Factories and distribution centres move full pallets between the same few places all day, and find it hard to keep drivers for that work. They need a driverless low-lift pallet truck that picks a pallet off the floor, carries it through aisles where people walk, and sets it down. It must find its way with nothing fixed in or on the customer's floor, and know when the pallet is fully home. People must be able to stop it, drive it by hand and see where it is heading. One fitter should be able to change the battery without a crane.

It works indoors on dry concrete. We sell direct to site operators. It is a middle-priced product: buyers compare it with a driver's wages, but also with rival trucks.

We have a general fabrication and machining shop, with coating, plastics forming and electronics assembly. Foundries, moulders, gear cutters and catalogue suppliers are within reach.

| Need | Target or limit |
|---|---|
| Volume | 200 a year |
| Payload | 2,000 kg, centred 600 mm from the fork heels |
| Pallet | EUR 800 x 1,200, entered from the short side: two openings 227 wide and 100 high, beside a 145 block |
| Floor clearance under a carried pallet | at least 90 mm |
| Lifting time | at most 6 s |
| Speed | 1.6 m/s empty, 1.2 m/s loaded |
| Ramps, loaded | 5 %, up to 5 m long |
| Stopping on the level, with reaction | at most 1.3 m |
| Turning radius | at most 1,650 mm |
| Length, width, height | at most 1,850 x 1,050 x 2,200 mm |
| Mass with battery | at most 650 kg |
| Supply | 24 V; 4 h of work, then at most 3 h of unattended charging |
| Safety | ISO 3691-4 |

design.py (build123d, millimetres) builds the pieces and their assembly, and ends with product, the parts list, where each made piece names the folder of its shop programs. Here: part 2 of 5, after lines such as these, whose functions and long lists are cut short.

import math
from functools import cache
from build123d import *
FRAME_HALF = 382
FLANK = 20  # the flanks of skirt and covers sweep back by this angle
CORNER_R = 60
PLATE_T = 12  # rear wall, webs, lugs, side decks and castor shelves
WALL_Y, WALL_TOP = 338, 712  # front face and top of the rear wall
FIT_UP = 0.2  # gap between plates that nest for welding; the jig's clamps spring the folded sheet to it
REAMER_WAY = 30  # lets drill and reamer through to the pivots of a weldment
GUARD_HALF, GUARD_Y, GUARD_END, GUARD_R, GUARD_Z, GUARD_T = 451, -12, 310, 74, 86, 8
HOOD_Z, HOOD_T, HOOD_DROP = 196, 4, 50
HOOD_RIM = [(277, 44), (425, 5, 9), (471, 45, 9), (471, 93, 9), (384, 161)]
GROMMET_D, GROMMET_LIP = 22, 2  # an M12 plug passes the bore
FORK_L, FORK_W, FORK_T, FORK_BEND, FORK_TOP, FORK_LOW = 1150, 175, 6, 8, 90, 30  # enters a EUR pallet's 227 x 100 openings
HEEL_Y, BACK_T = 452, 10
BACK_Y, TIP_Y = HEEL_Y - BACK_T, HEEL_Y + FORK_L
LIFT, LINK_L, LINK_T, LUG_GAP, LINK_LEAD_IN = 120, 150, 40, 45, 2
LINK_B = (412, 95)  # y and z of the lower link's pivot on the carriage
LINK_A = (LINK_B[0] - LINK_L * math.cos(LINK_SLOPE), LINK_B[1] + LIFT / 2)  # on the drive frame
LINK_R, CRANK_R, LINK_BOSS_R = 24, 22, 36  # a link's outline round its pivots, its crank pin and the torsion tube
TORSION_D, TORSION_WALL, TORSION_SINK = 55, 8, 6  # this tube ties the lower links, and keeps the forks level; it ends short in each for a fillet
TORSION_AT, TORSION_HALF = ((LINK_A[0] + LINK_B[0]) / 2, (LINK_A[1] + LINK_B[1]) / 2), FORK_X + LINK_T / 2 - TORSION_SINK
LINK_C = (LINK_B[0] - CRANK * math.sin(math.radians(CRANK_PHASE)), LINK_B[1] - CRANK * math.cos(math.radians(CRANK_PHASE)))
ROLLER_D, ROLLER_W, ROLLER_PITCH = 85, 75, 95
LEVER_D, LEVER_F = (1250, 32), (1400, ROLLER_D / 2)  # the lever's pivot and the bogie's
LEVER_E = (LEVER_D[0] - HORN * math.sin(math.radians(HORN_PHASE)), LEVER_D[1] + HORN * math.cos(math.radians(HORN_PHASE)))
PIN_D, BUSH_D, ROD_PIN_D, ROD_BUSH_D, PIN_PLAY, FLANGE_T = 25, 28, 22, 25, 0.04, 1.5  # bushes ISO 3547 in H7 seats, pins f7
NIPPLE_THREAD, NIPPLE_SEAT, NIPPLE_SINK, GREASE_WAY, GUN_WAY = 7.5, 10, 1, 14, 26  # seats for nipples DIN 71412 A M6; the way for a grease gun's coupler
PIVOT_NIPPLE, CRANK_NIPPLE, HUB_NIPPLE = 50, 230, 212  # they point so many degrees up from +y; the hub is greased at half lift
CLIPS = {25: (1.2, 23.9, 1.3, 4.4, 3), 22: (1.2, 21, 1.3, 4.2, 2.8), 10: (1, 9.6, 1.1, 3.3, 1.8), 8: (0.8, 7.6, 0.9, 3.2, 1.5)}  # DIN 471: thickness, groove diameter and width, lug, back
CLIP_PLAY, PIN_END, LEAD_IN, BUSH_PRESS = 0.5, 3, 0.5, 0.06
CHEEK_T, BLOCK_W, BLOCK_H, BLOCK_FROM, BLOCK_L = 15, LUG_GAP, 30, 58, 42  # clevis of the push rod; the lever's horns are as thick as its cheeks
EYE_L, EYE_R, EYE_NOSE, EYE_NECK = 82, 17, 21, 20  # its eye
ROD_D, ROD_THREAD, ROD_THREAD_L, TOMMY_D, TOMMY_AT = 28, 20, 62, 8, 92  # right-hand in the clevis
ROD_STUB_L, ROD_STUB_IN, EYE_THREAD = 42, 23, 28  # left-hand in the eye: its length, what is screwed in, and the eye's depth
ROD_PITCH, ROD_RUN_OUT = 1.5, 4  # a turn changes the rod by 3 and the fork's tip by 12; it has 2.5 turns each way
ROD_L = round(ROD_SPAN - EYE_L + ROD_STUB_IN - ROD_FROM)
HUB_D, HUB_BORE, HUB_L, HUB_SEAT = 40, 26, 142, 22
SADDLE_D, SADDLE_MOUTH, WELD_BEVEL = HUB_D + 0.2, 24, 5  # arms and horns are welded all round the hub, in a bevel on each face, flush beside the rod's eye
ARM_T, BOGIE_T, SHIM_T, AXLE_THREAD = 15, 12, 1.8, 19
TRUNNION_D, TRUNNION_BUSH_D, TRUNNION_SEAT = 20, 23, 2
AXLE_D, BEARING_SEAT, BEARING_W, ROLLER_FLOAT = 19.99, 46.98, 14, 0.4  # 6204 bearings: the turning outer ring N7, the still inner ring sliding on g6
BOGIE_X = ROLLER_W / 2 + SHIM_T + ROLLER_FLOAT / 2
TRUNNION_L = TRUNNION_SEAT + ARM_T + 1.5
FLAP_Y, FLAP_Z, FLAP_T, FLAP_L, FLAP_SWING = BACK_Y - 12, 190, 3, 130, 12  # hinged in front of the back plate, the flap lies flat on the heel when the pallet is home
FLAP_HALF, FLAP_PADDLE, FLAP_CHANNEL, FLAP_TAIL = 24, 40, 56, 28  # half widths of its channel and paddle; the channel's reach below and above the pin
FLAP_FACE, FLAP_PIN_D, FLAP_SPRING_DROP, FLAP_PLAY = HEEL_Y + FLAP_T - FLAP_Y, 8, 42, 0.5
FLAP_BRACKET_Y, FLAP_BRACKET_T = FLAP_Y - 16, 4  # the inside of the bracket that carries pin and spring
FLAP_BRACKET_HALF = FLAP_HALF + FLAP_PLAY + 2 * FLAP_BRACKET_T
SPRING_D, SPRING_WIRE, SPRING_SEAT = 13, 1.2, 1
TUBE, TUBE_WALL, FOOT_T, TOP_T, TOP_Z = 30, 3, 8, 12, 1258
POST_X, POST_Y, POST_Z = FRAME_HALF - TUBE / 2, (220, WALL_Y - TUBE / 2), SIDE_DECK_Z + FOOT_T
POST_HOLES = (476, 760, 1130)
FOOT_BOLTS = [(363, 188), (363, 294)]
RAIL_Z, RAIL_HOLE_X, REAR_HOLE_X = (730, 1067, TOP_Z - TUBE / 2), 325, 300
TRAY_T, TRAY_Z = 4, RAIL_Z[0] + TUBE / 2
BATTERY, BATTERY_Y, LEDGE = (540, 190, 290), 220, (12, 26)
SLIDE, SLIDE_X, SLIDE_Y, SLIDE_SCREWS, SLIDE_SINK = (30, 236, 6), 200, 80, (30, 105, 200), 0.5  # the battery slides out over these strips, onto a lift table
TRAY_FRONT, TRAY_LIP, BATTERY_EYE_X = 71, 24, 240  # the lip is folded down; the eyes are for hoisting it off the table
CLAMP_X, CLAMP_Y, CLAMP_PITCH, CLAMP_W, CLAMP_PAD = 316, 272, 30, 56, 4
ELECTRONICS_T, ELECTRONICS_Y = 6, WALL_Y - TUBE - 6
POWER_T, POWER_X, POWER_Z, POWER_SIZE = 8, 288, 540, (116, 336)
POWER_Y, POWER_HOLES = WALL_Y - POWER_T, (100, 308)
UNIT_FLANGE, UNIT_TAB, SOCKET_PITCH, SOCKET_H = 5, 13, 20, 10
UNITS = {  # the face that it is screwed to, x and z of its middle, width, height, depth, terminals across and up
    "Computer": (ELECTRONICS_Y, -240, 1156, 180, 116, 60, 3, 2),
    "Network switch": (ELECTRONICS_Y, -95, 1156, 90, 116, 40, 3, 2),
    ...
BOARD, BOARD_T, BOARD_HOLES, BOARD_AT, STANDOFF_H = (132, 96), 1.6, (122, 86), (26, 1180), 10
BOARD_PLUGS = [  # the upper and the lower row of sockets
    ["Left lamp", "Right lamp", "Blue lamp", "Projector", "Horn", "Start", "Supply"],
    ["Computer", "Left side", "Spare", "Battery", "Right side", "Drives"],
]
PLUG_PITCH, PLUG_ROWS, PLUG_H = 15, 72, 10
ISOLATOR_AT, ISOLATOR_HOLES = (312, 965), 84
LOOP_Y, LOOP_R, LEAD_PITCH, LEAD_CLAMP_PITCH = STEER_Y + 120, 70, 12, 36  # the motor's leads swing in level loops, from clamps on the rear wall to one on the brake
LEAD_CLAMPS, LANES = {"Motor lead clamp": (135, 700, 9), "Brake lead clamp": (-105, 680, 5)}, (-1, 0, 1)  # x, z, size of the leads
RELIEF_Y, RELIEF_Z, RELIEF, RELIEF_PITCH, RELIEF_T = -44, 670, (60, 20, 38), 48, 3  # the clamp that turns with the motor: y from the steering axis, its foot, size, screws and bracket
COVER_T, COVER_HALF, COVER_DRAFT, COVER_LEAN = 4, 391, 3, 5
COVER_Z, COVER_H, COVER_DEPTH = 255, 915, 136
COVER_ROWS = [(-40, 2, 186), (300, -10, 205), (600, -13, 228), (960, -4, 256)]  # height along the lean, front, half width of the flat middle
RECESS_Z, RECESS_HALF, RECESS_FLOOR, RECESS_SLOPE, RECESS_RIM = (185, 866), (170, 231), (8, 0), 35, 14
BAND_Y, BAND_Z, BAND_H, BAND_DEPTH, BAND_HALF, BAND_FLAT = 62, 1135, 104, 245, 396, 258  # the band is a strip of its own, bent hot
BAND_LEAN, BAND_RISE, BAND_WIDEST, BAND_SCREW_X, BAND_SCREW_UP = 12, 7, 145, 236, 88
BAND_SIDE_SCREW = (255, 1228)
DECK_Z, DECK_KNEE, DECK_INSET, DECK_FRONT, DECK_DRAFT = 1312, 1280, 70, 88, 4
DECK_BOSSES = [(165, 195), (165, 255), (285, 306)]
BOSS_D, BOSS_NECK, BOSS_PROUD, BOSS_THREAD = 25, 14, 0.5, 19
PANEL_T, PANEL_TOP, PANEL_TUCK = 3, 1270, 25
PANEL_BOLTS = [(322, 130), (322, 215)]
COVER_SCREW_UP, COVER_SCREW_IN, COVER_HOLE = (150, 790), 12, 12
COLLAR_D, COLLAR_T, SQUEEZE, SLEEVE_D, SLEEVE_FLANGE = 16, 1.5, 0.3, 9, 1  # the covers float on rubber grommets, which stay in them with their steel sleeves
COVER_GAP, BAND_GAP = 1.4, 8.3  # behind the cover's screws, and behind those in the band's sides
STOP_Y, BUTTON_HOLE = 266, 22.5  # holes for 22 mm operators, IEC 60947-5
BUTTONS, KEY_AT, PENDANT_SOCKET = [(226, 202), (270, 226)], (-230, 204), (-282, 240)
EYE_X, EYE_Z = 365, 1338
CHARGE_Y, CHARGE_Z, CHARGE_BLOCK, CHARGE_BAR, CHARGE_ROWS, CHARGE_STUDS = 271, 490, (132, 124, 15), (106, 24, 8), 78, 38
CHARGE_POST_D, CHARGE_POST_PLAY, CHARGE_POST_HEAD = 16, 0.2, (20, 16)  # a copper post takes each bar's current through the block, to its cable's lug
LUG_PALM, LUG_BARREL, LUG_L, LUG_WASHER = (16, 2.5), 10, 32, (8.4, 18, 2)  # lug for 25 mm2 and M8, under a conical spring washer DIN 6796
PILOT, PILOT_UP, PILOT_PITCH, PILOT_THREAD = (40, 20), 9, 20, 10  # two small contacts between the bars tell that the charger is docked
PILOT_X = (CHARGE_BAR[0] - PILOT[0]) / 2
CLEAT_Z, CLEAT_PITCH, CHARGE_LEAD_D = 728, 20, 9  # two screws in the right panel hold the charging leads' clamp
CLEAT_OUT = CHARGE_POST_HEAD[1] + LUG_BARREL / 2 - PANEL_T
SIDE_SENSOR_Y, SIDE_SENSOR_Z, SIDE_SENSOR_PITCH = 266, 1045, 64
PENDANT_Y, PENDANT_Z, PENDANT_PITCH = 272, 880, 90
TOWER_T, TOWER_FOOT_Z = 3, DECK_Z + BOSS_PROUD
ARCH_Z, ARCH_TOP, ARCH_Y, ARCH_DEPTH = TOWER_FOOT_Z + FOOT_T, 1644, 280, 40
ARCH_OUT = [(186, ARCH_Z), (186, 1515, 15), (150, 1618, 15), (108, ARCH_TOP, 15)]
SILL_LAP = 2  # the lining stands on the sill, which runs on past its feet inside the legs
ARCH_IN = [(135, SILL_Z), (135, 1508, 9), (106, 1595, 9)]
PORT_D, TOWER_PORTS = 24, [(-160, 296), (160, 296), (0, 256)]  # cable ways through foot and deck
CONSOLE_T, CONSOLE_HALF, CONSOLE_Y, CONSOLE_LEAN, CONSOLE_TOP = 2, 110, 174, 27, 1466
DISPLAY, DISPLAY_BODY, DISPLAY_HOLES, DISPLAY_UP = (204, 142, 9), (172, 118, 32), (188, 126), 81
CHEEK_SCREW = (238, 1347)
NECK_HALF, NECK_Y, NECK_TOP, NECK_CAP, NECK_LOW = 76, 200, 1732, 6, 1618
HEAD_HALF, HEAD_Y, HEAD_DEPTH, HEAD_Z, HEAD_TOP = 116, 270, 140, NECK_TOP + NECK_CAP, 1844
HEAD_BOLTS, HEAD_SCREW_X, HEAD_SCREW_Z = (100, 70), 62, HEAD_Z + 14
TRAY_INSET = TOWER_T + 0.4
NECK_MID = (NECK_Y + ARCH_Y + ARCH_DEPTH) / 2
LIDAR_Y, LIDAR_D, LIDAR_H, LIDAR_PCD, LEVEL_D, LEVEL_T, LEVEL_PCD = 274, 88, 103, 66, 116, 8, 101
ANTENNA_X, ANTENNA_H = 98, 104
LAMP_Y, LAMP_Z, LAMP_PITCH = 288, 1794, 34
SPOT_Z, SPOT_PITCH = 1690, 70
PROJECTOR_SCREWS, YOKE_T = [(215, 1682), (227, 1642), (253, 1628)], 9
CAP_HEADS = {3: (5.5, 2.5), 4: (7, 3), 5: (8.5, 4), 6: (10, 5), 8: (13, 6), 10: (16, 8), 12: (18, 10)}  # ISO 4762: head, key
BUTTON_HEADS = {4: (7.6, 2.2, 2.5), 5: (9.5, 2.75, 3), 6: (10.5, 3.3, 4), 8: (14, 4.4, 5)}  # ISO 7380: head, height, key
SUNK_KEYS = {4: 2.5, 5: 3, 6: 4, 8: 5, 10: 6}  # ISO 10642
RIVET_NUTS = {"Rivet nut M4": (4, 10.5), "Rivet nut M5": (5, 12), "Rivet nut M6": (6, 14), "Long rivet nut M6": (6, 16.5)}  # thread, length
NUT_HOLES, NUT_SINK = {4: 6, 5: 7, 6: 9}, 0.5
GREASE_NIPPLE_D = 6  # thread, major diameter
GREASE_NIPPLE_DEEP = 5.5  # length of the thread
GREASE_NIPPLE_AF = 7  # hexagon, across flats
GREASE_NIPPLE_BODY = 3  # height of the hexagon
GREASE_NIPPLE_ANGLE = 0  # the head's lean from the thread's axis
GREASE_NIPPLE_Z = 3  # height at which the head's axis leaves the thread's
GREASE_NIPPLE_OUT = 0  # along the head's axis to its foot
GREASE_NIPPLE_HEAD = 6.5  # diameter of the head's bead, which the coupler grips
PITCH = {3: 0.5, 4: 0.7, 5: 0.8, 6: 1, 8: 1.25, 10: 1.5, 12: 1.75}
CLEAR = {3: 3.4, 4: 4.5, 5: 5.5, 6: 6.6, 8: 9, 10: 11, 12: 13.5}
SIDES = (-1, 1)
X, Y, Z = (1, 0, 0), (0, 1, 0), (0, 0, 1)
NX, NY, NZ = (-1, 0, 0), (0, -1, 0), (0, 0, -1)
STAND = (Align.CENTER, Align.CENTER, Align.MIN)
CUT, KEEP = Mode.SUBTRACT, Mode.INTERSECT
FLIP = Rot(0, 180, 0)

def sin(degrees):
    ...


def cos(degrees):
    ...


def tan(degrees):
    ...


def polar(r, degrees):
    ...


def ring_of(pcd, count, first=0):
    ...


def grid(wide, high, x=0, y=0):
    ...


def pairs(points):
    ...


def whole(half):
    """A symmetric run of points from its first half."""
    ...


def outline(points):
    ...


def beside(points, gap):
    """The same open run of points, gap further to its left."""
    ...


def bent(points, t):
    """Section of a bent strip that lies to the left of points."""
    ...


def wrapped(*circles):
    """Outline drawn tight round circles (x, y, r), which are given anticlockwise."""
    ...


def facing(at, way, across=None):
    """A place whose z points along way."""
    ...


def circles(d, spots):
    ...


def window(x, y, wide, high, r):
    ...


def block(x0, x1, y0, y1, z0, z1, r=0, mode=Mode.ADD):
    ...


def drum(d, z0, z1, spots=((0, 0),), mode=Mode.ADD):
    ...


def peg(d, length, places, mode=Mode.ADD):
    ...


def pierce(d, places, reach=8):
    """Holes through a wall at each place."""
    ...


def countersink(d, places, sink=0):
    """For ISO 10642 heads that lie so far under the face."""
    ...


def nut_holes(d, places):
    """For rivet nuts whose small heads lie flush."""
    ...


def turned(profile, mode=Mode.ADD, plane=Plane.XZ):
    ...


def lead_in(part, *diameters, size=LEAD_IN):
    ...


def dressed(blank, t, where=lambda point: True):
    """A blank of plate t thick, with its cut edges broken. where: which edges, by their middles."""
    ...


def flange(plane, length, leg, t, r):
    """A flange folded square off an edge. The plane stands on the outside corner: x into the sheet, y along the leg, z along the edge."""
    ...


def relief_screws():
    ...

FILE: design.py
@cache
def make_flap_bracket():
    half, t, front = FLAP_BRACKET_HALF, FLAP_BRACKET_T, FLAP_BRACKET_Y - FLAP_BRACKET_T
    with BuildPart() as bracket:
        extrude(Pos(0, 0, FLAP_Z - FLAP_CHANNEL) * bent(whole([(-half, BACK_Y), (-half, front, 2 * t)]), t), FLAP_CHANNEL + FLAP_TAIL + t, Z)
        pierce(FLAP_PIN_D + 0.2, [facing((0, FLAP_Y, FLAP_Z), X)], half)
        pierce(5, [facing((0, FLAP_BRACKET_Y, FLAP_Z - FLAP_SPRING_DROP), Y)])
    return bracket.part


def spring_ends():
    """From the bracket, through the back plate, to its seat in the flap."""
    seat = FLAP_AT * Pos(0, FLAP_FACE - FLAP_T + SPRING_SEAT, -FLAP_SPRING_DROP)
    return Vector(0, FLAP_BRACKET_Y, FLAP_Z - FLAP_SPRING_DROP), seat.position


FLAP_AT = Pos(0, FLAP_Y, FLAP_Z) * Rot(FLAP_SWING, 0, 0)
SPRING_L = round((spring_ends()[1] - spring_ends()[0]).length - 1.4, 1)


@cache
def make_flap_spring():
    with BuildPart() as spring:
        drum(SPRING_D, 0, SPRING_L)
        drum(SPRING_D - 2 * SPRING_WIRE, 0, SPRING_L, mode=CUT)
    return spring.part


# ================================================================ linkage
def from_b(point):
    return point[0] - LINK_B[0], point[1] - LINK_B[1]


def from_d(point):
    return point[0] - LEVER_D[0], point[1] - LEVER_D[1]


# the circles that the links' outlines wrap, and the bore in each
LOWER_LINK, LOWER_BORES = [(*from_b(LINK_A), LINK_R), (*from_b(LINK_C), CRANK_R), (0, 0, LINK_R), (*from_b(TORSION_AT), LINK_BOSS_R)], (BUSH_D, ROD_BUSH_D, BUSH_D, TORSION_D + FIT_UP)
UPPER_LINK, UPPER_BORES = [(-LINK_L, 0, LINK_R), (0, 0, LINK_R)], (BUSH_D, BUSH_D)


def nipple_seat(centre, r, angle):
    """So far from a pivot at y and z."""
    return Pos(0, *centre) * Rot(angle, 0, 0) * facing((0, r, 0), Y)


LINK_NIPPLES = [nipple_seat((0, 0), LINK_R - NIPPLE_SINK, PIVOT_NIPPLE), nipple_seat(from_b(LINK_C), CRANK_R - NIPPLE_SINK, CRANK_NIPPLE)]
EYE_NIPPLES, HUB_NIPPLES = [nipple_seat((0, 0), EYE_NOSE, 0)], [nipple_seat((0, 0), HUB_D / 2 - NIPPLE_SINK, 0)]


def grease_ways(seats):
    """A flat seat and an M6 thread for each nipple, drilled on into the bore."""
    peg(NIPPLE_SEAT, 2 * NIPPLE_SINK, seats, CUT)
    peg(6, NIPPLE_THREAD, [at * FLIP for at in seats], CUT)
    peg(6 - PITCH[6], GREASE_WAY, [at * FLIP for at in seats], CUT)


def link_plate(rounds, bores, nipples=()):
    """Its chamfered edges find the gap between the webs."""
    with BuildPart() as plate:
        extrude(Plane.YZ * wrapped(*rounds), LINK_T / 2, both=True)
        chamfer([e for face in plate.faces().filter_by(Axis.X) for e in face.edges()], LINK_LEAD_IN)
        for (y, z, _), d in zip(rounds, bores):
            pierce(d, [facing((0, y, z), X)], LINK_T)
        lead_in(plate, *bores, size=1)
        if nipples:
            grease_ways(nipples)
    return plate.part


@cache
def make_lower_link():
    return link_plate(LOWER_LINK, LOWER_BORES, LINK_NIPPLES)


@cache
def make_upper_link():
    return link_plate(UPPER_LINK, UPPER_BORES)


@cache
def make_torsion_tube():
    with BuildPart() as tube:
        drum(TORSION_D, 0, 2 * TORSION_HALF)
        drum(TORSION_D - 2 * TORSION_WALL, 0, 2 * TORSION_HALF, mode=CUT)
    return tube.part


def pin_profile(d, grip):
    """Half section of a pin that grips so much between two circlips, from its middle."""
    _, groove, wide, *_ = CLIPS[d]
    r, start = (d - PIN_PLAY) / 2, grip / 2 + CLIP_PLAY
    end = start + wide + PIN_END
    half = [(r, start), (groove / 2, start), (groove / 2, start + wide), (r, start + wide), (r, end - 1), (r - 1, end), (0, end)]
    return [*[(x, -z) for x, z in half[::-1]], *half]


LINK_GRIP, LEVER_GRIP, ROD_GRIP, FLAP_GRIP = LUG_GAP + 2 * PLATE_T, FORK_W - 2 * FORK_T, BLOCK_W + 2 * CHEEK_T, 2 * FLAP_BRACKET_HALF


def pin(d, grip):
    with BuildPart() as shaft:
        turned(pin_profile(d, grip))
    return shaft.part


@cache
def make_link_pin():
    return pin(PIN_D, LINK_GRIP)


@cache
def make_lever_pin():
    return pin(PIN_D, LEVER_GRIP)


@cache
def make_rod_pin():
    return pin(ROD_PIN_D, ROD_GRIP)


@cache
def make_flap_pin():
    return pin(FLAP_PIN_D, FLAP_GRIP)


@cache
def make_clevis_cheek():
    with BuildPart() as cheek:
        with BuildSketch(Plane.YZ):
            add(wrapped((0, 0, ROD_PIN_D / 2 + 5), (14, 0, 10)))
            add(outline([(10, -10), (BLOCK_FROM + BLOCK_L - 6, -10, 3), (BLOCK_FROM + BLOCK_L - 6, 10, 3), (10, 10)]))
            circles(ROD_PIN_D, [(0, 0)])
        extrude(amount=CHEEK_T / 2, both=True)
        lead_in(cheek, ROD_PIN_D)
    return cheek.part


@cache
def make_clevis_block():
    with BuildPart() as nut:
        Box(BLOCK_W, BLOCK_H, BLOCK_L, align=STAND)
        Hole(ROD_THREAD / 2)
    return nut.part


@cache
def make_push_rod():  # a turnbuckle, with a lock nut at each end
    r, thread_r, neck = ROD_D / 2, ROD_THREAD / 2, ROD_L - ROD_STUB_L
    with BuildPart() as rod:
        right_hand = [(0, 0), (thread_r - ROD_PITCH, 0), (thread_r, ROD_PITCH), (thread_r, ROD_THREAD_L), (r, ROD_THREAD_L + r - thread_r)]
        left_hand = [(r, neck - r + thread_r), (thread_r, neck), (thread_r, ROD_L - ROD_PITCH), (thread_r - ROD_PITCH, ROD_L), (0, ROD_L)]
        turned([*right_hand, *left_hand])
        pierce(TOMMY_D, [facing((0, 0, TOMMY_AT), Y)], r)  # a bar turns and holds it here, from under the raised fork
    return rod.part


def eye_outline():
    """A nose for the nipple, a ring round the bushes, and a neck that passes over the lever's hub."""
    ring = lambda angle, turn: (*polar(EYE_R / cos(turn / 2), angle), EYE_R)
    half = [(EYE_NOSE, EYE_R / cos(30) - EYE_NOSE * tan(30), 3), ring(90, 60), (-(EYE_R / cos(30) - EYE_NECK / 2) / tan(30), EYE_NECK / 2, 10), (-36, EYE_NECK / 2, 10), (-46, ROD_D / 2, 5), (-EYE_L, ROD_D / 2)]
    return outline([*half, *[(p[0], -p[1], *p[2:]) for p in half[::-1]]])


@cache
def make_rod_eye():
    with BuildPart() as eye:
        with BuildSketch(Plane.YZ):
            add(eye_outline())
            circles(ROD_BUSH_D, [(0, 0)])
        extrude(amount=LINK_T / 2, both=True)
        lead_in(eye, ROD_BUSH_D, size=1)
        peg(ROD_THREAD, EYE_THREAD, [facing((0, -EYE_L, 0), Y)], CUT)
        peg(ROD_THREAD - ROD_PITCH, EYE_THREAD + 5, [facing((0, -EYE_L, 0), Y)], CUT)
        grease_ways(EYE_NIPPLES)
    return eye.part


@cache
def make_lever_hub():
    with BuildPart() as hub:
        drum(HUB_D, -HUB_L / 2, HUB_L / 2)
        drum(HUB_BORE, -HUB_L / 2, HUB_L / 2, mode=CUT)
        for z in (-HUB_L / 2, HUB_L / 2 - HUB_SEAT):  # bush seats
            drum(BUSH_D, z, z + HUB_SEAT, mode=CUT)
        chamfer([e for e in hub.edges().filter_by(GeomType.CIRCLE) if abs(e.center().Z) > HUB_L / 2 - 1 and e.radius < HUB_D / 2 - 1], 1)
        grease_ways(HUB_NIPPLES)
    return hub.part


def saddle(to, r, bore, t):
    """A plate of the lever that reaches round its hub, level with the hub's underside; the weld closes its mouth."""
    with BuildPart() as plate:
        with BuildSketch(Plane.YZ):
            add(wrapped((0, 0, HUB_D / 2 + 6), (*from_d(to), r)))
            with Locations((0, -HUB_D / 2)):
                Rectangle(400, 40, align=(Align.CENTER, Align.MAX), mode=CUT)
                Rectangle(SADDLE_MOUTH, HUB_D, mode=CUT)
            Circle(SADDLE_D / 2, mode=CUT)
            circles(bore, [from_d(to)])
        extrude(amount=t / 2, both=True)
        lead_in(plate, bore)
        with Locations([facing((s * (t / 2 - WELD_BEVEL), 0, 0), (s, 0, 0)) for s in SIDES]):
            Cone(SADDLE_D / 2, SADDLE_D / 2 + WELD_BEVEL, WELD_BEVEL, align=STAND, mode=CUT)
    return plate.part


@cache
def make_lever_arm():
    return saddle(LEVER_F, 20, TRUNNION_BUSH_D, ARM_T)


@cache
def make_lever_horn():
    return saddle(LEVER_E, 18, ROD_PIN_D, CHEEK_T)


@cache
def make_bogie_plate():
    with BuildPart() as plate:
        with BuildSketch():
            SlotCenterToCenter(ROLLER_PITCH, 42)
            circles(10, [(0, 0)])
        extrude(amount=BOGIE_T)
        drum(TRUNNION_D, BOGIE_T - TRUNNION_SEAT, BOGIE_T, mode=CUT)  # the trunnion bears in this seat
        countersink(10, [Pos(s * ROLLER_PITCH / 2, 0, BOGIE_T) for s in SIDES])
    return plate.part


@cache
def make_roller_axle():  # seat for 6204 bearings
    with BuildPart() as axle:
        drum(AXLE_D, -BOGIE_X, BOGIE_X)
        lead_in(axle, AXLE_D)
        for s in SIDES:
            peg(10, AXLE_THREAD, [facing((0, 0, s * BOGIE_X), (0, 0, -s))], CUT)
            peg(8.5, AXLE_THREAD + 5, [facing((0, 0, s * BOGIE_X), (0, 0, -s))], CUT)
    return axle.part


@cache
def make_trunnion():
    with BuildPart() as sleeve:
        drum(TRUNNION_D - PIN_PLAY, 0, TRUNNION_L)
        lead_in(sleeve, TRUNNION_D - PIN_PLAY)
        drum(10.5, 0, TRUNNION_L, mode=CUT)
    return sleeve.part


# ================================================================ upper frame
def square_tube(length):
    with BuildSketch() as section:
        RectangleRounded(TUBE, TUBE, TUBE_WALL + 1)
        RectangleRounded(TUBE - 2 * TUBE_WALL, TUBE - 2 * TUBE_WALL, 1, mode=CUT)
    extrude(section.sketch, length, Z)


@cache
def make_post():
    with BuildPart() as post:
        square_tube(TOP_Z - POST_Z)
        nut_holes(6, [facing((TUBE / 2, 0, z - POST_Z), X) for z in POST_HOLES])
    return post.part


@cache
def make_rail():
    half = POST_X - TUBE / 2
    with BuildPart() as rail:
        square_tube(2 * half)
        nut_holes(6, [facing((TUBE / 2, 0, half + x), X) for x in (-REAR_HOLE_X, 0, REAR_HOLE_X)])
        nut_holes(6, [facing((-TUBE / 2, 0, half + s * RAIL_HOLE_X), NX) for s in SIDES])
    return rail.part


@cache
def make_post_foot():
    with BuildPart() as foot:
        with BuildSketch():
            add(outline([(FRAME_HALF, 173, 4), (FRAME_HALF, WALL_Y), (FRAME_HALF - 34, WALL_Y), (FRAME_HALF - 34, 173, 4)]))
            circles(CLEAR[8], FOOT_BOLTS)
        extrude(amount=FOOT_T / 2, both=True)
    return foot.part


@cache
def make_top_plate():
    front = 124
    notch = [(FRAME_HALF, 238), (322, 238, 6), (322, 180, 6), (203, 180, 6), (203, 268, 6), (135, 268, 6), (135, 303, 6), (200, 303, 6), (212, 291, 6), (FRAME_HALF, 291)]  # for buttons and cables
    with BuildPart() as plate:
        with BuildSketch():
            add(outline(whole([(262, front, 20), (FRAME_HALF - 22, 166, 20), (FRAME_HALF, 200, 10), *notch, (FRAME_HALF, WALL_Y)])))
            window(0, 225, 170, 100, 15)
        extrude(amount=TOP_T)
    return plate.part


BOSS_H = DECK_Z - COVER_T - 0.3 - TOP_Z - TOP_T
BOSS_TOP = TOWER_FOOT_Z - TOP_Z - TOP_T


@cache
def make_deck_boss():
    with BuildPart() as boss:
        turned([(0, 0), (BOSS_D / 2, 0), (BOSS_D / 2, BOSS_H), (BOSS_NECK / 2, BOSS_H), (BOSS_NECK / 2, BOSS_TOP - LEAD_IN), (BOSS_NECK / 2 - LEAD_IN, BOSS_TOP), (0, BOSS_TOP)])
        drum(8, BOSS_TOP - BOSS_THREAD, BOSS_TOP, mode=CUT)
        drum(6.8, BOSS_TOP - BOSS_THREAD - 5, BOSS_TOP, mode=CUT)
    return boss.part


@cache
def make_lifting_lug():
    with BuildPart() as lug:
        with BuildSketch(Plane.XZ):
            Circle(27)
            add(outline(whole([(12, -140, 3), (12, -70, 20), (22, -50, 20), (22, -10)])))
            Circle(15, mode=CUT)
        extrude(amount=-BACK_T)
    return lug.part


def slide_screws():
    return pairs([(SLIDE_X, SLIDE_Y + y) for y in SLIDE_SCREWS])


@cache
def make_battery_tray():
    rear = BATTERY_Y + BATTERY[1] / 2 + TRAY_T + 6
    half, wing = BATTERY[0] / 2 + 14, CLAMP_X + 16
    r = 5
    with BuildPart() as tray:
        with BuildSketch():
            add(outline(whole([(half, TRAY_FRONT + r + TRAY_T), (half, POST_Y[0] - TUBE / 2, 4), (wing, POST_Y[0] - TUBE / 2, 4), (wing, rear - r - TRAY_T)])))
        extrude(amount=TRAY_T)
        nut_holes(6, [Pos(x, y, TRAY_T) for x, y in grid(2 * CLAMP_X, CLAMP_PITCH, 0, CLAMP_Y)])
        flange(Plane((0, rear, 0), NY, NX), 2 * wing, 34, TRAY_T, r)
        flange(Plane((0, TRAY_FRONT, TRAY_T), Y, NX), 2 * half, TRAY_LIP, TRAY_T, r)
        drum(4, 0, TRAY_T, slide_screws(), CUT)
    return tray.part


@cache
def make_battery_slide():  # its front end is a ramp
    wide, long, t = SLIDE
    with BuildPart() as slide:
        extrude(Plane.YZ * outline([(0, 0), (long, 0), (long, t), (t, t)]), wide / 2, both=True)
        countersink(4, [Pos(0, y, t) for y in SLIDE_SCREWS], SLIDE_SINK)
    return slide.part


@cache
def make_battery_clamp():
    x, high = BATTERY[0] / 2 + LEDGE[0] + 8, SLIDE[2] + LEDGE[1] + 0.7 * CLAMP_PAD
    with BuildPart() as clamp:
        extrude(Plane.XZ * bent([(BATTERY[0] / 2 + 2, high), (x + 4, high, 5), (x + 4, 0, 5 + TRAY_T), (CLAMP_X + 14, 0)], TRAY_T), CLAMP_W / 2, both=True)
        pierce(CLEAR[6], [Pos(CLAMP_X, s * CLAMP_PITCH / 2, 0) for s in SIDES])
    return clamp.part


def unit_holes(name):
    """Screw holes in the tabs of a controller or switch, about its middle."""
    wide, high = UNITS[name][3:5]
    return grid(wide - 20, high + UNIT_TAB) if wide > 100 else [(0, s * (high + UNIT_TAB) / 2) for s in SIDES]


def unit_screws(face):
    return [(x + u, z + v) for name, (y, x, z, *_) in UNITS.items() if y == face for u, v in unit_holes(name)]


def electronics_bolts():
    return pairs([(RAIL_HOLE_X, z) for z in RAIL_Z[1:]])


@cache
def make_electronics_plate():
    with BuildPart() as plate:
        with BuildSketch(Plane.XZ):
            add(outline(whole([(RAIL_HOLE_X + 20, RAIL_Z[1] - 13, 6), (RAIL_HOLE_X + 20, RAIL_Z[2] + 13, 6)])))
            circles(CLEAR[6], electronics_bolts())
            circles(5, unit_screws(ELECTRONICS_Y))
            circles(3, grid(*BOARD_HOLES, *BOARD_AT))
            window(*BOARD_AT, 104, 70, 8)  # warm air leaves past the board for the upper vents
        extrude(amount=-ELECTRONICS_T)
    return plate.part


@cache
def make_power_plate():
    with BuildPart() as plate:
        with BuildSketch(Plane.XZ):
            with Locations((POWER_X, POWER_Z)):
                RectangleRounded(*POWER_SIZE, 6)
            circles(CLEAR[6], grid(*POWER_HOLES, POWER_X, POWER_Z))
            circles(5, unit_screws(POWER_Y))
        extrude(amount=-POWER_T)
    return plate.part


def board_plugs():
    return {name: ((k - (len(row) - 1) / 2) * PLUG_PITCH, up * PLUG_ROWS / 2) for row, up in zip(BOARD_PLUGS, (1, -1)) for k, name in enumerate(row)}


@cache
def make_io_board():
    with BuildPart() as board:
        with BuildSketch():
            Rectangle(*BOARD)
            circles(3.2, grid(*BOARD_HOLES))
        extrude(amount=BOARD_T)
    return board.part


# ================================================================ covers
COVER_AT = Pos(0, 0, COVER_Z) * Rot(-COVER_LEAN, 0, 0)
BAND_AT = Pos(0, BAND_Y, BAND_Z) * Rot(BAND_RISE, 0, 0)
BAND_FACE = Pos(0, BAND_Y, BAND_Z) * Rot(-BAND_LEAN, 0, 0)
DECK_AT = BAND_AT * Pos(0, 0, BAND_H + 1)


def plan(front, flat, half, widest, inset, r, rear=430):
    """Level section of the housing: a flat middle, two flanks, round corners, and drafted sides that reach half at y = widest."""
    x0, y0, side = flat - inset * tan(FLANK / 2), front + inset, half - inset
    x1 = (side + (y0 - x0 * tan(FLANK) - widest) * tan(COVER_DRAFT)) / (1 - tan(FLANK) * tan(COVER_DRAFT))
    return outline(whole([(x0, y0, 100 - min(inset, 20)), (x1, y0 + (x1 - x0) * tan(FLANK), r), (side + (rear - widest) * tan(COVER_DRAFT), rear)]))

def cover_body(inset):
    """All that lies inside the cover's face (inset 0) or its back (inset COVER_T)."""
    (low, high), (narrow, wide), (deep, shallow) = RECESS_Z, RECESS_HALF, RECESS_FLOOR
    floor = Pos(0, deep, low) * Rot(math.degrees(math.atan2(deep - shallow, high - low)), 0, 0) * Pos(0, inset, 0) * Location(Plane.XZ)

    def shield(out):
        grow = out / tan(RECESS_SLOPE) + inset * tan(RECESS_SLOPE / 2)
        return floor * Pos(0, 0, out) * outline(whole([(narrow + grow, -grow, 34 + grow), (wide + grow, high - low + grow, 14 + grow)]))

    with BuildPart() as body:
        loft([Pos(0, 0, z) * plan(front, flat, COVER_HALF, COVER_DEPTH, inset, CORNER_R - inset) for z, front, flat in COVER_ROWS])
        loft([shield(0), shield(26)], ruled=True, mode=CUT)
        fillet(body.edges(Select.NEW), RECESS_RIM - inset)
    return body.part


def cover_screws():
    """y and z of the screws in the cover's sides."""
    return [tuple((COVER_AT * Pos(0, COVER_DEPTH - COVER_SCREW_IN, up)).position)[1:] for up in COVER_SCREW_UP]


def cover_holes():
    side = COVER_HALF - COVER_SCREW_IN * tan(COVER_DRAFT)
    return [(COVER_HOLE, facing((s * side, COVER_DEPTH - COVER_SCREW_IN, up), (s, 0, 0))) for s in SIDES for up in COVER_SCREW_UP]


@cache
def make_front_cover():
    with BuildPart() as cover:
        add(cover_body(0))
        add(cover_body(COVER_T), mode=CUT)
        block(-500, 500, -50, COVER_DEPTH, 0, COVER_H, mode=KEEP)
        for d, at in cover_holes():
            pierce(d, [at])
    return cover.part


@cache
def band_strip():
    """A strip of sheet, bent to the housing's section, with its edges square to it."""
    section = BAND_AT.inverse() * BAND_FACE * plan(0, BAND_FLAT, BAND_HALF, BAND_WIDEST, 0, CORNER_R + 5)
    with BuildPart() as body:
        extrude(section, 260, both=True)
        block(-500, 500, -50, BAND_DEPTH, 0, BAND_H, mode=KEEP)
    skin = body.faces().filter_by(lambda face: abs(face.normal_at().dot(section.normal_at())) < 0.001)
    return Solid.thicken(Shell(skin), -COVER_T)


def band_holes():
    """Two in the band's face, then one in each side."""
    side = BAND_HALF + ((BAND_FACE.inverse() * Pos(0, *BAND_SIDE_SCREW)).position.Y - BAND_WIDEST) * tan(COVER_DRAFT)
    front = [BAND_FACE * facing((s * BAND_SCREW_X, 0, BAND_SCREW_UP), NY) for s in SIDES]
    return [(COVER_HOLE, BAND_AT.inverse() * at) for at in (*front, *[facing((s * side, *BAND_SIDE_SCREW), (s, 0, 0)) for s in SIDES])]


@cache
def make_top_band():
    with BuildPart() as band:
        add(band_strip())
        for d, at in band_holes():
            pierce(d, [at])
    return band.part


@cache
def make_band_bracket():
    spot = lambda up: tuple((BAND_FACE * Pos(0, COVER_T + COVER_GAP, up)).position)[1:]
    (y0, z0), (y1, z1) = spot(BAND_SCREW_UP - 14), spot(0)
    knee = y0 + (TOP_Z - z0) * (y0 - y1) / (z0 - z1)
    with BuildPart() as bracket:
        extrude(Plane.YZ * bent([(160, TOP_Z), (knee, TOP_Z, 9), (y0, z0)], TRAY_T), 13, both=True)
        nut_holes(6, [BAND_FACE * facing((0, COVER_T + COVER_GAP, BAND_SCREW_UP), NY)])
    return bracket.part


DECK_SLOPE = math.degrees(math.atan2(DECK_Z - DECK_KNEE, DECK_INSET))


def deck_body(inset):
    """The deck as a lump, in the truck's frame: a drafted lip, a slope all round, a level top and a drafted back."""
    edge = [(-50 * tan(DECK_DRAFT), DECK_KNEE - 50), (0, DECK_KNEE), (DECK_INSET, DECK_Z), (DECK_INSET + 50, DECK_Z)]
    rows = beside(edge, -inset)[:3]
    back = lambda z: WALL_Y - 1 - inset / cos(11) - (z - DECK_KNEE + 6) * tan(11)
    with BuildPart() as body:
        loft([Pos(0, 0, z) * plan(DECK_FRONT, BAND_FLAT, BAND_HALF, 215, more, r - inset) for (more, z), r in zip(rows, (CORNER_R + 8, CORNER_R + 5, 30))], ruled=True)
        for (_, z), r in zip(rows[1:], (16, 30)):
            fillet([e for e in body.edges() if abs(e.start_point().Z - z) + abs(e.end_point().Z - z) < 0.01 and e.center().Y < 400], r - inset)
        extrude(Plane.YZ * outline([(0, 1200), (back(1200), 1200), (back(1350), 1350), (0, 1350)]), 500, both=True, mode=KEEP)
        fillet([e for e in body.faces().sort_by(Axis.Y)[-1].edges() if e.center().Z > rows[0][1] + 1], 9 - inset)
    return body.part


def stop_places():
    """The stop buttons stand on the deck's side slopes."""
    x = BAND_HALF - DECK_INSET / 2 + (STOP_Y - 215) * tan(COVER_DRAFT)
    return [facing((s * x, STOP_Y, (DECK_KNEE + DECK_Z) / 2), (s * sin(DECK_SLOPE), -sin(DECK_SLOPE) * tan(COVER_DRAFT), cos(DECK_SLOPE))) for s in SIDES]


def deck_holes():
    level = ((BUTTON_HOLE, [*BUTTONS, KEY_AT, PENDANT_SOCKET]), (BOSS_NECK + 1, pairs(DECK_BOSSES[:2])), (BOSS_NECK + 3, pairs(DECK_BOSSES[2:])), (PORT_D + 3 * GROMMET_LIP, TOWER_PORTS))  # the outer bosses leave room to expand
    return [(d, DECK_AT.inverse() * at) for d, at in (*[(BUTTON_HOLE, at) for at in stop_places()], *[(d, Pos(x, y, DECK_Z)) for d, spots in level for x, y in spots])]


@cache
def make_deck():
    own = DECK_AT.inverse()
    with BuildPart() as deck:
        add(own * deck_body(0))
        add(own * deck_body(COVER_T), mode=CUT)
        block(-500, 500, -50, 400, 0, 120, mode=KEEP)
        for d, at in deck_holes():
            pierce(d, [at])
    return deck.part


def post_screws():
    return [(y, z) for y in POST_Y for z in POST_HOLES]


def cleat_screws():
    return [(CHARGE_Y, CLEAT_Z + s * CLEAT_PITCH / 2) for s in SIDES]


def side_panel(side):
    front = lambda z: COVER_DEPTH / cos(COVER_LEAN) + (z - COVER_Z) * tan(COVER_LEAN) - PANEL_TUCK
    low, step, rear = GUARD_Z + GUARD_T + 2, HOOD_Z + HOOD_T + 8, WALL_Y + PLATE_T + 2
    with BuildPart() as panel:
        with BuildSketch(Plane.YZ):
            lower = [(front(step), step, 3), (HOOD_RIM[-1][1] + 9, step, 3), (HOOD_RIM[-1][1] + 9, low, 3), (rear, low, 3)]
            add(outline([*lower, (rear, 1165, 6), (WALL_Y, 1180, 6), (WALL_Y, PANEL_TOP, 3), (POST_Y[0] - 12, PANEL_TOP - 14, 3), (front(1150), 1150, 20)]))
            circles(CLEAR[6], [*PANEL_BOLTS, *post_screws()])
            circles(CLEAR[5], [(SIDE_SENSOR_Y, SIDE_SENSOR_Z + s * SIDE_SENSOR_PITCH / 2) for s in SIDES])
            circles(12, [(SIDE_SENSOR_Y, SIDE_SENSOR_Z)])
            if side > 0:  # the charging bars' studs pass through here
                window(CHARGE_Y, CHARGE_Z, CHARGE_STUDS + 32, CHARGE_ROWS + 34, 8)
                circles(CLEAR[4], cleat_screws())
            else:
                circles(CLEAR[5], [(PENDANT_Y, PENDANT_Z + s * PENDANT_PITCH / 2) for s in SIDES])
        extrude(amount=PANEL_T / 2, both=True)
        nut_holes(6, [facing((side * PANEL_T / 2, y, z), (side, 0, 0)) for y, z in (*cover_screws(), BAND_SIDE_SCREW)])
    return panel.part


@cache
def make_left_panel():
    return side_panel(-1)


@cache
def make_right_panel():
    return side_panel(1)


def rear_screws():
    return [(x, z) for z in RAIL_Z for x in (-REAR_HOLE_X, 0, REAR_HOLE_X) if x or z == RAIL_Z[2]]


@cache
def make_rear_panel():
    with BuildPart() as panel:
        with BuildSketch(Plane.XZ):
            add(outline(whole([(FRAME_HALF, WALL_TOP + 2, 3), (FRAME_HALF, EYE_Z - 150, 3), (EYE_X - 26, EYE_Z - 150, 3), (EYE_X - 26, PANEL_TOP, 3)])))
            circles(CLEAR[6], rear_screws())
            with Locations(*grid(340, 160, 0, 1070)):  # vents behind the battery and the electronics
                with GridLocations(0, 16, 1, 6):
                    SlotOverall(160, 7, mode=CUT)
            window(*ISOLATOR_AT, 56, 62, 4)
        extrude(amount=-PANEL_T)
        nut_holes(5, [facing((ISOLATOR_AT[0], PANEL_T, ISOLATOR_AT[1] + s * ISOLATOR_HOLES / 2), Y) for s in SIDES])
    return panel.part


def charge_studs(sense):
    """A stud of each bar: 1 those that clamp the posts, -1 those that only hold."""
    return [(sense * s * CHARGE_STUDS / 2, s * CHARGE_ROWS / 2) for s in SIDES]


def pilot_screws(sense):
    """A screw of each pilot contact: -1 the inner ones, which take its lead, 1 the outer."""
    return pairs([(PILOT_X + sense * PILOT_PITCH / 2, PILOT_UP)])


def charge_mounts():
    return [(y - CHARGE_Y, POST_HOLES[0] - CHARGE_Z) for y in POST_Y]


@cache
def make_charge_block():
    t = CHARGE_BLOCK[2]
    with BuildPart() as pad:
        with BuildSketch():
            RectangleRounded(*CHARGE_BLOCK[:2], 8)
            circles(SLEEVE_D, [*charge_studs(-1), *charge_mounts()])
            circles(CHARGE_POST_D, charge_studs(1))
            circles(CLEAR[4], pilot_screws(-1))
        extrude(amount=t)
        drum(4, t - PILOT_THREAD, t, pilot_screws(1), CUT)
        drum(3.3, t - PILOT_THREAD - 2, t, pilot_screws(1), CUT)
    return pad.part


@cache
def make_charge_bar():
    with BuildPart() as bar:
        block(-CHARGE_BAR[0] / 2, CHARGE_BAR[0] / 2, -CHARGE_BAR[1] / 2, CHARGE_BAR[1] / 2, 0, CHARGE_BAR[2], 4)
        countersink(8, [Pos(CHARGE_STUDS / 2, 0, CHARGE_BAR[2])])
        countersink(6, [Pos(-CHARGE_STUDS / 2, 0, CHARGE_BAR[2])])
    return bar.part


@cache
def make_charge_post():  # the bar is clamped on one end and the lug on the other, so that no current needs the screw
    (head, high), r, end = CHARGE_POST_HEAD, (CHARGE_POST_D - CHARGE_POST_PLAY) / 2, -CHARGE_BLOCK[2]
    with BuildPart() as post:
        turned([(4.25, end), (r - LEAD_IN, end), (r, end + LEAD_IN), (r, 0), (head / 2, 0), (head / 2, high), (4.25, high)])
    return post.part


@cache
def make_pilot_contact():
    with BuildPart() as contact:
        block(-PILOT[0] / 2, PILOT[0] / 2, -PILOT[1] / 2, PILOT[1] / 2, 0, CHARGE_BAR[2], 4)
        countersink(4, [Pos(s * PILOT_PITCH / 2, 0, CHARGE_BAR[2]) for s in SIDES])
    return contact.part


# ================================================================ tower
@cache
def make_tower_foot():
    with BuildPart() as foot:
        with BuildSketch():
            add(outline(whole([(196, CONSOLE_Y - 7, 20), (196, ARCH_Y + ARCH_DEPTH + 4, 6)])))
            circles(CLEAR[8], pairs(DECK_BOSSES[:2]))
            circles(PORT_D, TOWER_PORTS)
        extrude(amount=FOOT_T)
    return foot.part


@cache
def arch_blank():
    with BuildPart() as plate:
        with BuildSketch(Plane.XZ):
            add(outline(whole(ARCH_OUT)))
            add(outline(whole(ARCH_IN)), mode=CUT)
        extrude(amount=-TOWER_T)
    return plate.part


@cache
def make_arch_plate():
    return dressed(arch_blank(), TOWER_T)


@cache
def make_arch_rim():
    with BuildPart() as rim:
        extrude(Plane.XZ * bent(whole(ARCH_OUT), TOWER_T), ARCH_DEPTH / 2 - TOWER_T, both=True)
        block(-42, 42, -12, 12, ARCH_TOP - 5, ARCH_TOP + 1, 6, CUT)  # cables leave for the head
    return rim.part


@cache
def make_arch_lining():
    with BuildPart() as lining:
        extrude(Plane.XZ * bent(whole(ARCH_IN), -TOWER_T), ARCH_DEPTH / 2 - TOWER_T, both=True)
    return lining.part


@cache
def make_arch_sill():
    with BuildPart() as sill:
        Box(2 * (ARCH_IN[0][0] + TOWER_T + SILL_LAP), ARCH_DEPTH - 2 * TOWER_T, TOWER_T, align=STAND)
    return sill.part


DISPLAY_AT = Pos(0, CONSOLE_Y, ARCH_Z) * Rot(90 - CONSOLE_LEAN, 0, 0) * Pos(0, DISPLAY_UP, 0)


def console_run():
    lift = CONSOLE_T * sin(CONSOLE_LEAN)
    return [(ARCH_Y, CONSOLE_TOP), (CONSOLE_Y + (CONSOLE_TOP - ARCH_Z) * tan(CONSOLE_LEAN), CONSOLE_TOP, 2 * CONSOLE_T), (CONSOLE_Y + lift * tan(CONSOLE_LEAN), ARCH_Z + lift)]


@cache
def make_console():
    with BuildPart() as console:
        extrude(Plane.YZ * bent(console_run(), CONSOLE_T), CONSOLE_HALF - CONSOLE_T, both=True)
        with Locations(DISPLAY_AT):
            Box(DISPLAY_BODY[0] + 1, DISPLAY_BODY[1] + 1, 10, mode=CUT)
        nut_holes(4, [DISPLAY_AT * Pos(x, y) for x, y in grid(*DISPLAY_HOLES)])
    return console.part


@cache
def make_console_cheek():
    with BuildPart() as cheek:
        extrude(Plane.YZ * outline([*console_run()[:2], (CONSOLE_Y, ARCH_Z), (ARCH_Y, ARCH_Z)]), CONSOLE_T / 2, both=True)
        pierce(CLEAR[5], [facing((0, *CHEEK_SCREW), X)])
    return cheek.part


@cache
def make_neck():
    rear, brow = ARCH_Y + ARCH_DEPTH, SPOT_Z - 40
    with BuildPart() as neck:
        extrude(Pos(0, 0, NECK_LOW) * bent(whole([(-NECK_HALF, rear), (-NECK_HALF, NECK_Y, 2 * TOWER_T)]), TOWER_T), NECK_TOP - NECK_LOW, Z)
        with BuildSketch(Plane.YZ):  # the cheeks reach down to carry the projector
            cheek = [(NECK_Y + 14, brow), (NECK_Y + 24, NECK_LOW, 6), (ARCH_Y, NECK_LOW), (ARCH_Y, ARCH_TOP), (rear, ARCH_TOP)]
            add(outline([(NECK_Y - 1, NECK_TOP), (NECK_Y - 1, brow), *cheek, (rear, NECK_TOP)]))
            circles(CLEAR[5], PROJECTOR_SCREWS)
        extrude(amount=NECK_HALF + 1, both=True, mode=KEEP)
        pierce(CLEAR[5], [facing((s * SPOT_PITCH / 2, NECK_Y, SPOT_Z + 12), NY) for s in SIDES])
        pierce(12, [facing((0, NECK_Y, SPOT_Z + 12), NY)])
    return neck.part


@cache
def make_neck_back():
    with BuildPart() as back:
        with BuildSketch(Plane.XZ):
            Rectangle(2 * (NECK_HALF - TOWER_T), NECK_TOP - ARCH_TOP, align=(Align.CENTER, Align.MIN))
            circles(10, [(s * SPOT_PITCH / 2, SPOT_Z + 12 - ARCH_TOP) for s in SIDES])  # a driver reaches the blue lamp's screws
        extrude(amount=TOWER_T)
    return back.part


@cache
def make_neck_cap():
    with BuildPart() as cap:
        with BuildSketch():
            RectangleRounded(2 * NECK_HALF, ARCH_Y + ARCH_DEPTH - NECK_Y, 6)
            circles(6, grid(*HEAD_BOLTS))
            window(0, 14, 76, 66, 10)
        extrude(amount=NECK_CAP)
    return cap.part


def head_screws(out):
    return [facing((x, HEAD_Y + s * (HEAD_DEPTH / 2 + out), HEAD_SCREW_Z), (0, s, 0)) for s in SIDES for x in (-HEAD_SCREW_X, 0, HEAD_SCREW_X)]


@cache
def make_head_tray():
    half, deep, t = HEAD_HALF - TOWER_T - 0.5, HEAD_DEPTH / 2 - TRAY_INSET, TOWER_T
    with BuildPart() as tray:
        extrude(Plane.YZ * bent(whole([(-deep, 30), (-deep, 0, 2 * t + 1)]), t), half, both=True)
        pierce(CLEAR[6], [Pos(x, y) for x, y in grid(*HEAD_BOLTS, 0, NECK_MID - HEAD_Y)])
        block(-38, 38, NECK_MID - HEAD_Y - 19, NECK_MID - HEAD_Y + 47, -1, t + 1, 10, CUT)
        nut_holes(5, [Pos(0, -HEAD_Y, -HEAD_Z) * at for at in head_screws(-TRAY_INSET)])
    return tray.part


def lamp_holes(side):
    return [(side * HEAD_HALF, LAMP_Y, LAMP_Z + s * LAMP_PITCH / 2) for s in SIDES]


@cache
def make_head_hood():  # its top is the origin
    t, r, high, deep = TOWER_T, TOWER_T + 1, HEAD_TOP - HEAD_Z, HEAD_DEPTH / 2
    own = Pos(0, -HEAD_Y, -HEAD_TOP)
    with BuildPart() as hood:
        block(-HEAD_HALF + r + t, HEAD_HALF - r - t, -deep + r + t, deep - r - t, -t, 0)
        for s in SIDES:
            flange(Plane((0, s * deep, 0), (0, -s, 0), (s, 0, 0)), 2 * (HEAD_HALF - r - t) - 2, high, t, r)
            flange(Plane((s * HEAD_HALF, 0, 0), (-s, 0, 0), (0, -s, 0)), 2 * (deep - r - t) - 2, high, t, r)
            block(-HEAD_HALF, HEAD_HALF, s * deep - t * (s > 0), s * deep + t * (s < 0), -high, -r - t - 1)  # the walls widen to close the corners
            block(s * HEAD_HALF - t * (s > 0), s * HEAD_HALF + t * (s < 0), -deep + t + 0.5, deep - t - 0.5, -high, -r - t - 1)
        pierce(CLEAR[5], [own * at for at in head_screws(0)], 4)
        pierce(CLEAR[4], [own * facing(at, X) for s in SIDES for at in lamp_holes(s)], 4)
        pierce(10, [own * facing((s * HEAD_HALF, LAMP_Y, LAMP_Z), X) for s in SIDES], 4)
        nut_holes(5, [Pos(x, y + LIDAR_Y - HEAD_Y) for x, y in ring_of(LEVEL_PCD, 3, -90)])
        pierce(CLEAR[8] - 0.6, [Pos(s * ANTENNA_X, LIDAR_Y - HEAD_Y) for s in SIDES], 4)
        pierce(PORT_D, [Pos(0, LIDAR_Y - HEAD_Y)], 4)
    return hood.part


@cache
def make_lidar_plate():  # drawn with its underside up
    with BuildPart() as plate:
        drum(LEVEL_D, -LEVEL_T, 0)
        drum(PORT_D + 4 * GROMMET_LIP, -LEVEL_T, 0, mode=CUT)
        drum(CLEAR[5], -LEVEL_T, 0, ring_of(LEVEL_PCD, 3, 90), CUT)
        countersink(4, [Pos(x, y) for x, y in ring_of(LIDAR_PCD, 4, 45)])
    return plate.part


# ================================================================ standard parts
def socket(key, top, deep):
    with BuildSketch(Plane.XY.offset(top)) as hexagon:
        RegularPolygon(key / 2, 6, major_radius=False)
    extrude(hexagon.sketch, deep, NZ, mode=CUT)


def shank(d, length):
    return [(0, -length), (0.4 * d, -length), (d / 2, 0.1 * d - length)]


@cache
def make_cap_screw(d, length):
    head, key = CAP_HEADS[d]
    with BuildPart() as screw:
        turned([*shank(d, length), (d / 2, 0), (head / 2, 0), (head / 2, 0.9 * d), (head / 2 - 0.1 * d, d), (0, d)])
        socket(key, d, 0.55 * d)
    return screw.part


@cache
def make_button_screw(d, length):
    head, high, key = BUTTON_HEADS[d]
    with BuildPart() as screw:
        turned([*shank(d, length), (d / 2, 0), (head / 2, 0), (head / 2, 0.6 * high, 0.6 * high), (0.24 * head, high), (0, high)])
        socket(key, high, 0.6 * high)
    return screw.part


@cache
def make_sunk_screw(d, length):
    with BuildPart() as screw:
        turned([*shank(d, length), (d / 2, -0.62 * d), (1.12 * d, 0), (0, 0)])
        socket(SUNK_KEYS[d], 0, 0.44 * d)
    return screw.part


@cache
def make_nut(d, flats, high):
    with BuildPart() as nut:
        with BuildSketch():
            RegularPolygon(flats / 2, 6, major_radius=False)
        extrude(amount=high)
        turned([(d / 2, 0), (flats / 2, 0), (0.6 * flats, 0.08 * flats), (0.6 * flats, high - 0.08 * flats), (flats / 2, high), (d / 2, high)], KEEP)
    return nut.part


@cache
def make_ring(bore, outside, high):
    """A washer, shim, wrapped bush or bearing ring."""
    with BuildPart() as ring:
        drum(outside, 0, high)
        drum(bore, 0, high, mode=CUT)
    return ring.part


@cache
def make_flanged_bush(d, length):
    bore, seat = d / 2, d / 2 + FLANGE_T + BUSH_PRESS / 2
    with BuildPart() as bush:
        turned([(bore, FLANGE_T - length), (seat - 0.2, FLANGE_T - length), (seat, FLANGE_T - length + 0.6), (seat, 0), (bore + 5, 0), (bore + 5, FLANGE_T, 1), (bore, FLANGE_T, 1.3)])
    return bush.part


@cache
def make_grease_nipple_nipple():
    lean = math.radians(GREASE_NIPPLE_ANGLE)
    along = (math.sin(lean), 0, math.cos(lean))
    with BuildPart() as nipple:
        Cylinder(GREASE_NIPPLE_D / 2, GREASE_NIPPLE_DEEP, align=(Align.CENTER, Align.CENTER, Align.MAX))
        chamfer(nipple.edges().group_by(Axis.Z)[0], 0.6)
        with BuildSketch():
            RegularPolygon(GREASE_NIPPLE_AF / 2, 6, major_radius=False, rotation=30)  # a flat faces +x
        extrude(amount=GREASE_NIPPLE_BODY)
        with BuildSketch(Plane(origin=(0, 0, GREASE_NIPPLE_Z), x_dir=(along[2], 0, -along[0]), z_dir=(0, -1, 0))):  # half the head
            f = GREASE_NIPPLE_OUT
            Polygon((0, 0), (3, 0), (3, f), (2.45, f + 1.4), (2.45, f + 2.8), (GREASE_NIPPLE_HEAD / 2, f + 3.8), (GREASE_NIPPLE_HEAD / 2, f + 4.9), (1.6, f + 7.5), (0, f + 7.5), align=None)
        revolve(axis=Axis((0, 0, GREASE_NIPPLE_Z), along))
        with Locations(Plane(origin=(0, 0, GREASE_NIPPLE_Z), x_dir=(along[2], 0, -along[0]), z_dir=along).offset(GREASE_NIPPLE_OUT + 7.5)):
            Cylinder(1, 1, mode=Mode.SUBTRACT)
            with Locations((0, 0, -0.9)):
                Sphere(0.9)  # the ball that closes it
        with Locations((0, 0, -GREASE_NIPPLE_DEEP)):
            Cylinder(1.25, GREASE_NIPPLE_DEEP + GREASE_NIPPLE_Z, align=(Align.CENTER, Align.CENTER, Align.MIN), mode=Mode.SUBTRACT)
    return nipple.part


@cache
def make_circlip(d):
    t, groove, _, lug, back = CLIPS[d]
    inner, gap = groove / 2, 0.17 * d
    with BuildPart() as clip:
        with BuildSketch():
            with Locations((0, 0.2 * back)):
                Circle(inner + 0.8 * back)
            with Locations((0, -0.6 * inner)):
                Rectangle(gap + 2 * back + 2, inner + lug, align=(Align.CENTER, Align.MAX))
            Circle(inner + lug, mode=KEEP)
            Circle(inner, mode=CUT)
            Rectangle(gap, 2 * d, align=(Align.CENTER, Align.MAX), mode=CUT)
        extrude(amount=t)
    return clip.part


@cache
def make_grommet(hole, wall):  # the wall's outside is the origin
    bore, seat, lip = hole / 2 - 2.5, hole / 2, hole / 2 + GROMMET_LIP
    with BuildPart() as grommet:
        turned([(bore, -wall - GROMMET_LIP), (seat, -wall - GROMMET_LIP), (lip, -wall), (seat, -wall), (seat, 0), (lip, 0), (lip, GROMMET_LIP, 1.5), (bore, GROMMET_LIP)])
    return grommet.part


@cache
def make_blanking_plug():
    r, wall, barb = REAMER_WAY / 2 - 0.1, 1.2, 0.6
    catch, tip = -BACK_T - 0.2, -BACK_T - 3.2
    with BuildPart() as plug:
        turned([(0, 0), (r - wall, 0), (r - wall, tip), (r - 0.4, tip), (r + barb, catch), (r, catch), (r, 0), (r + 2, 0), (r + 2, 1.5, 1), (0, 1.5)])
        with BuildSketch():  # slits part the skirt into fingers that catch behind the plate
            with PolarLocations(r, 8):
                Rectangle(4 * wall, 2)
        extrude(amount=tip, mode=CUT)
    return plug.part


@cache
def make_rivet_nut(name):  # the collar that folds up behind the sheet isn't drawn
    d, length = RIVET_NUTS[name]
    r, neck, thread_from = NUT_HOLES[d] / 2, 0.6 * d, d + 0.5 - length
    with BuildPart() as nut:
        turned([(d / 2, -length), (r - 0.3, -length), (r, 0.3 - length), (r, -NUT_SINK), (r + NUT_SINK, 0), (neck, 0), (neck, thread_from), (d / 2, thread_from)])
    return nut.part


def sleeve_length(gap):
    return gap + COVER_T + COLLAR_T - SQUEEZE


@cache
def make_cover_grommet(gap):  # buttons into the cover, and grips its sleeve; drawn as it is squeezed, from its seat
    bore, neck, r, top = SLEEVE_D / 2, COVER_HOLE / 2, COLLAR_D / 2, sleeve_length(gap)
    with BuildPart() as grommet:
        turned([(bore, 0), (r, 0), (r, gap + SQUEEZE / 2), (neck, gap + SQUEEZE / 2), (neck, top - COLLAR_T + SQUEEZE / 2), (r, top - COLLAR_T + SQUEEZE / 2), (r, top, 0.8), (bore, top)])
    return grommet.part


@cache
def make_sleeve(length):  # takes the screw's force past the plastic
    with BuildPart() as sleeve:
        turned([(3.2, -length), (SLEEVE_D / 2, -length), (SLEEVE_D / 2, 0), (7.5, 0), (7.5, SLEEVE_FLANGE), (3.2, SLEEVE_FLANGE)])
    return sleeve.part


@cache
def make_clamp_pad():
    with BuildPart() as pad:
        Box(9, CLAMP_W - 6, CLAMP_PAD, align=STAND)
    return pad.part


@cache
def make_lead_clamp(name):  # its two halves are drawn as one
    d, ways = LEAD_CLAMPS[name][2], [WALL_Y - LOOP_Y + k * LEAD_PITCH for k in LANES]
    with BuildPart() as clamp:
        block(-LEAD_CLAMP_PITCH / 2 - 7, LEAD_CLAMP_PITCH / 2 + 7, -10, 10, 0, UNIT_FLANGE, 4)
        block(-10, 10, -10, 10, UNIT_FLANGE, max(ways) + 10, 2)
        pierce(d + 0.1, [facing((0, 0, z), X) for z in ways], 11)
        lead_in(clamp, d + 0.1, size=1)
        drum(CLEAR[5], 0, UNIT_FLANGE, [(s * LEAD_CLAMP_PITCH / 2, 0) for s in SIDES], CUT)
    return clamp.part


@cache
def make_strain_relief():  # its three layers are drawn as one
    wide, deep, high = RELIEF
    screws = [(x, 0) for x, _ in relief_screws()]
    with BuildPart() as clamp:
        block(-wide / 2, wide / 2, -deep / 2, deep / 2, 0, high, 3)
        for _, z, d in LEAD_CLAMPS.values():  # the ways' mouths are flared
            pierce(d + 0.1, [facing((k * LEAD_PITCH, 0, z - RELIEF_Z), Y) for k in LANES], deep)
            lead_in(clamp, d + 0.1, size=1)
        drum(CLEAR[4], 0, high, screws, CUT)
        drum(8, high - 4, high, screws, CUT)
    return clamp.part


@cache
def make_cable_lug():  # its palm's face is the origin, and the cable leaves along y
    (wide, t), flat, barrel = LUG_PALM, LUG_WASHER[1] / 2 + 1, LUG_L - 15
    with BuildPart() as lug:
        extrude(outline([(wide / 2, flat), (-wide / 2, flat), (-wide / 2, -wide / 2, 6), (wide / 2, -wide / 2, 6)]), t, Z)
        for y, z, across, high in ((flat, t / 2, wide, t), (barrel, LUG_BARREL / 2, LUG_BARREL - 0.4, LUG_BARREL - 0.4)):  # the palm opens into the barrel
            with BuildSketch(Plane.XZ.offset(-y)):
                with Locations((0, z)):
                    RectangleRounded(across, high, 0.48 * high)
        loft()
        peg(LUG_BARREL, LUG_L - barrel, [facing((0, barrel, LUG_BARREL / 2), Y)])
        peg(7, LUG_L - barrel - 1, [facing((0, LUG_L, LUG_BARREL / 2), NY)], CUT)
        drum(8.4, 0, t, mode=CUT)
    return lug.part


@cache
def make_charge_lead_clamp():  # its two halves are drawn as one
    with BuildPart() as clamp:
        block(-9, 9, -16, 16, 0, CLEAT_OUT - 8, 3)
        block(-CHARGE_STUDS / 2 - 8, CHARGE_STUDS / 2 + 8, -10, 10, CLEAT_OUT - 8, CLEAT_OUT + 8, 2)
        pierce(CHARGE_LEAD_D + 0.1, [facing((s * CHARGE_STUDS / 2, 0, CLEAT_OUT), Y) for s in SIDES], 11)
        drum(4, 0, 10, [(0, s * CLEAT_PITCH / 2) for s in SIDES], CUT)
    return clamp.part


@cache
def make_standoff():
    with BuildPart() as standoff:
        add(make_nut(3, 5.5, STANDOFF_H))
        drum(3, 0, 4)
        drum(3, -6, 0)
    return standoff.part
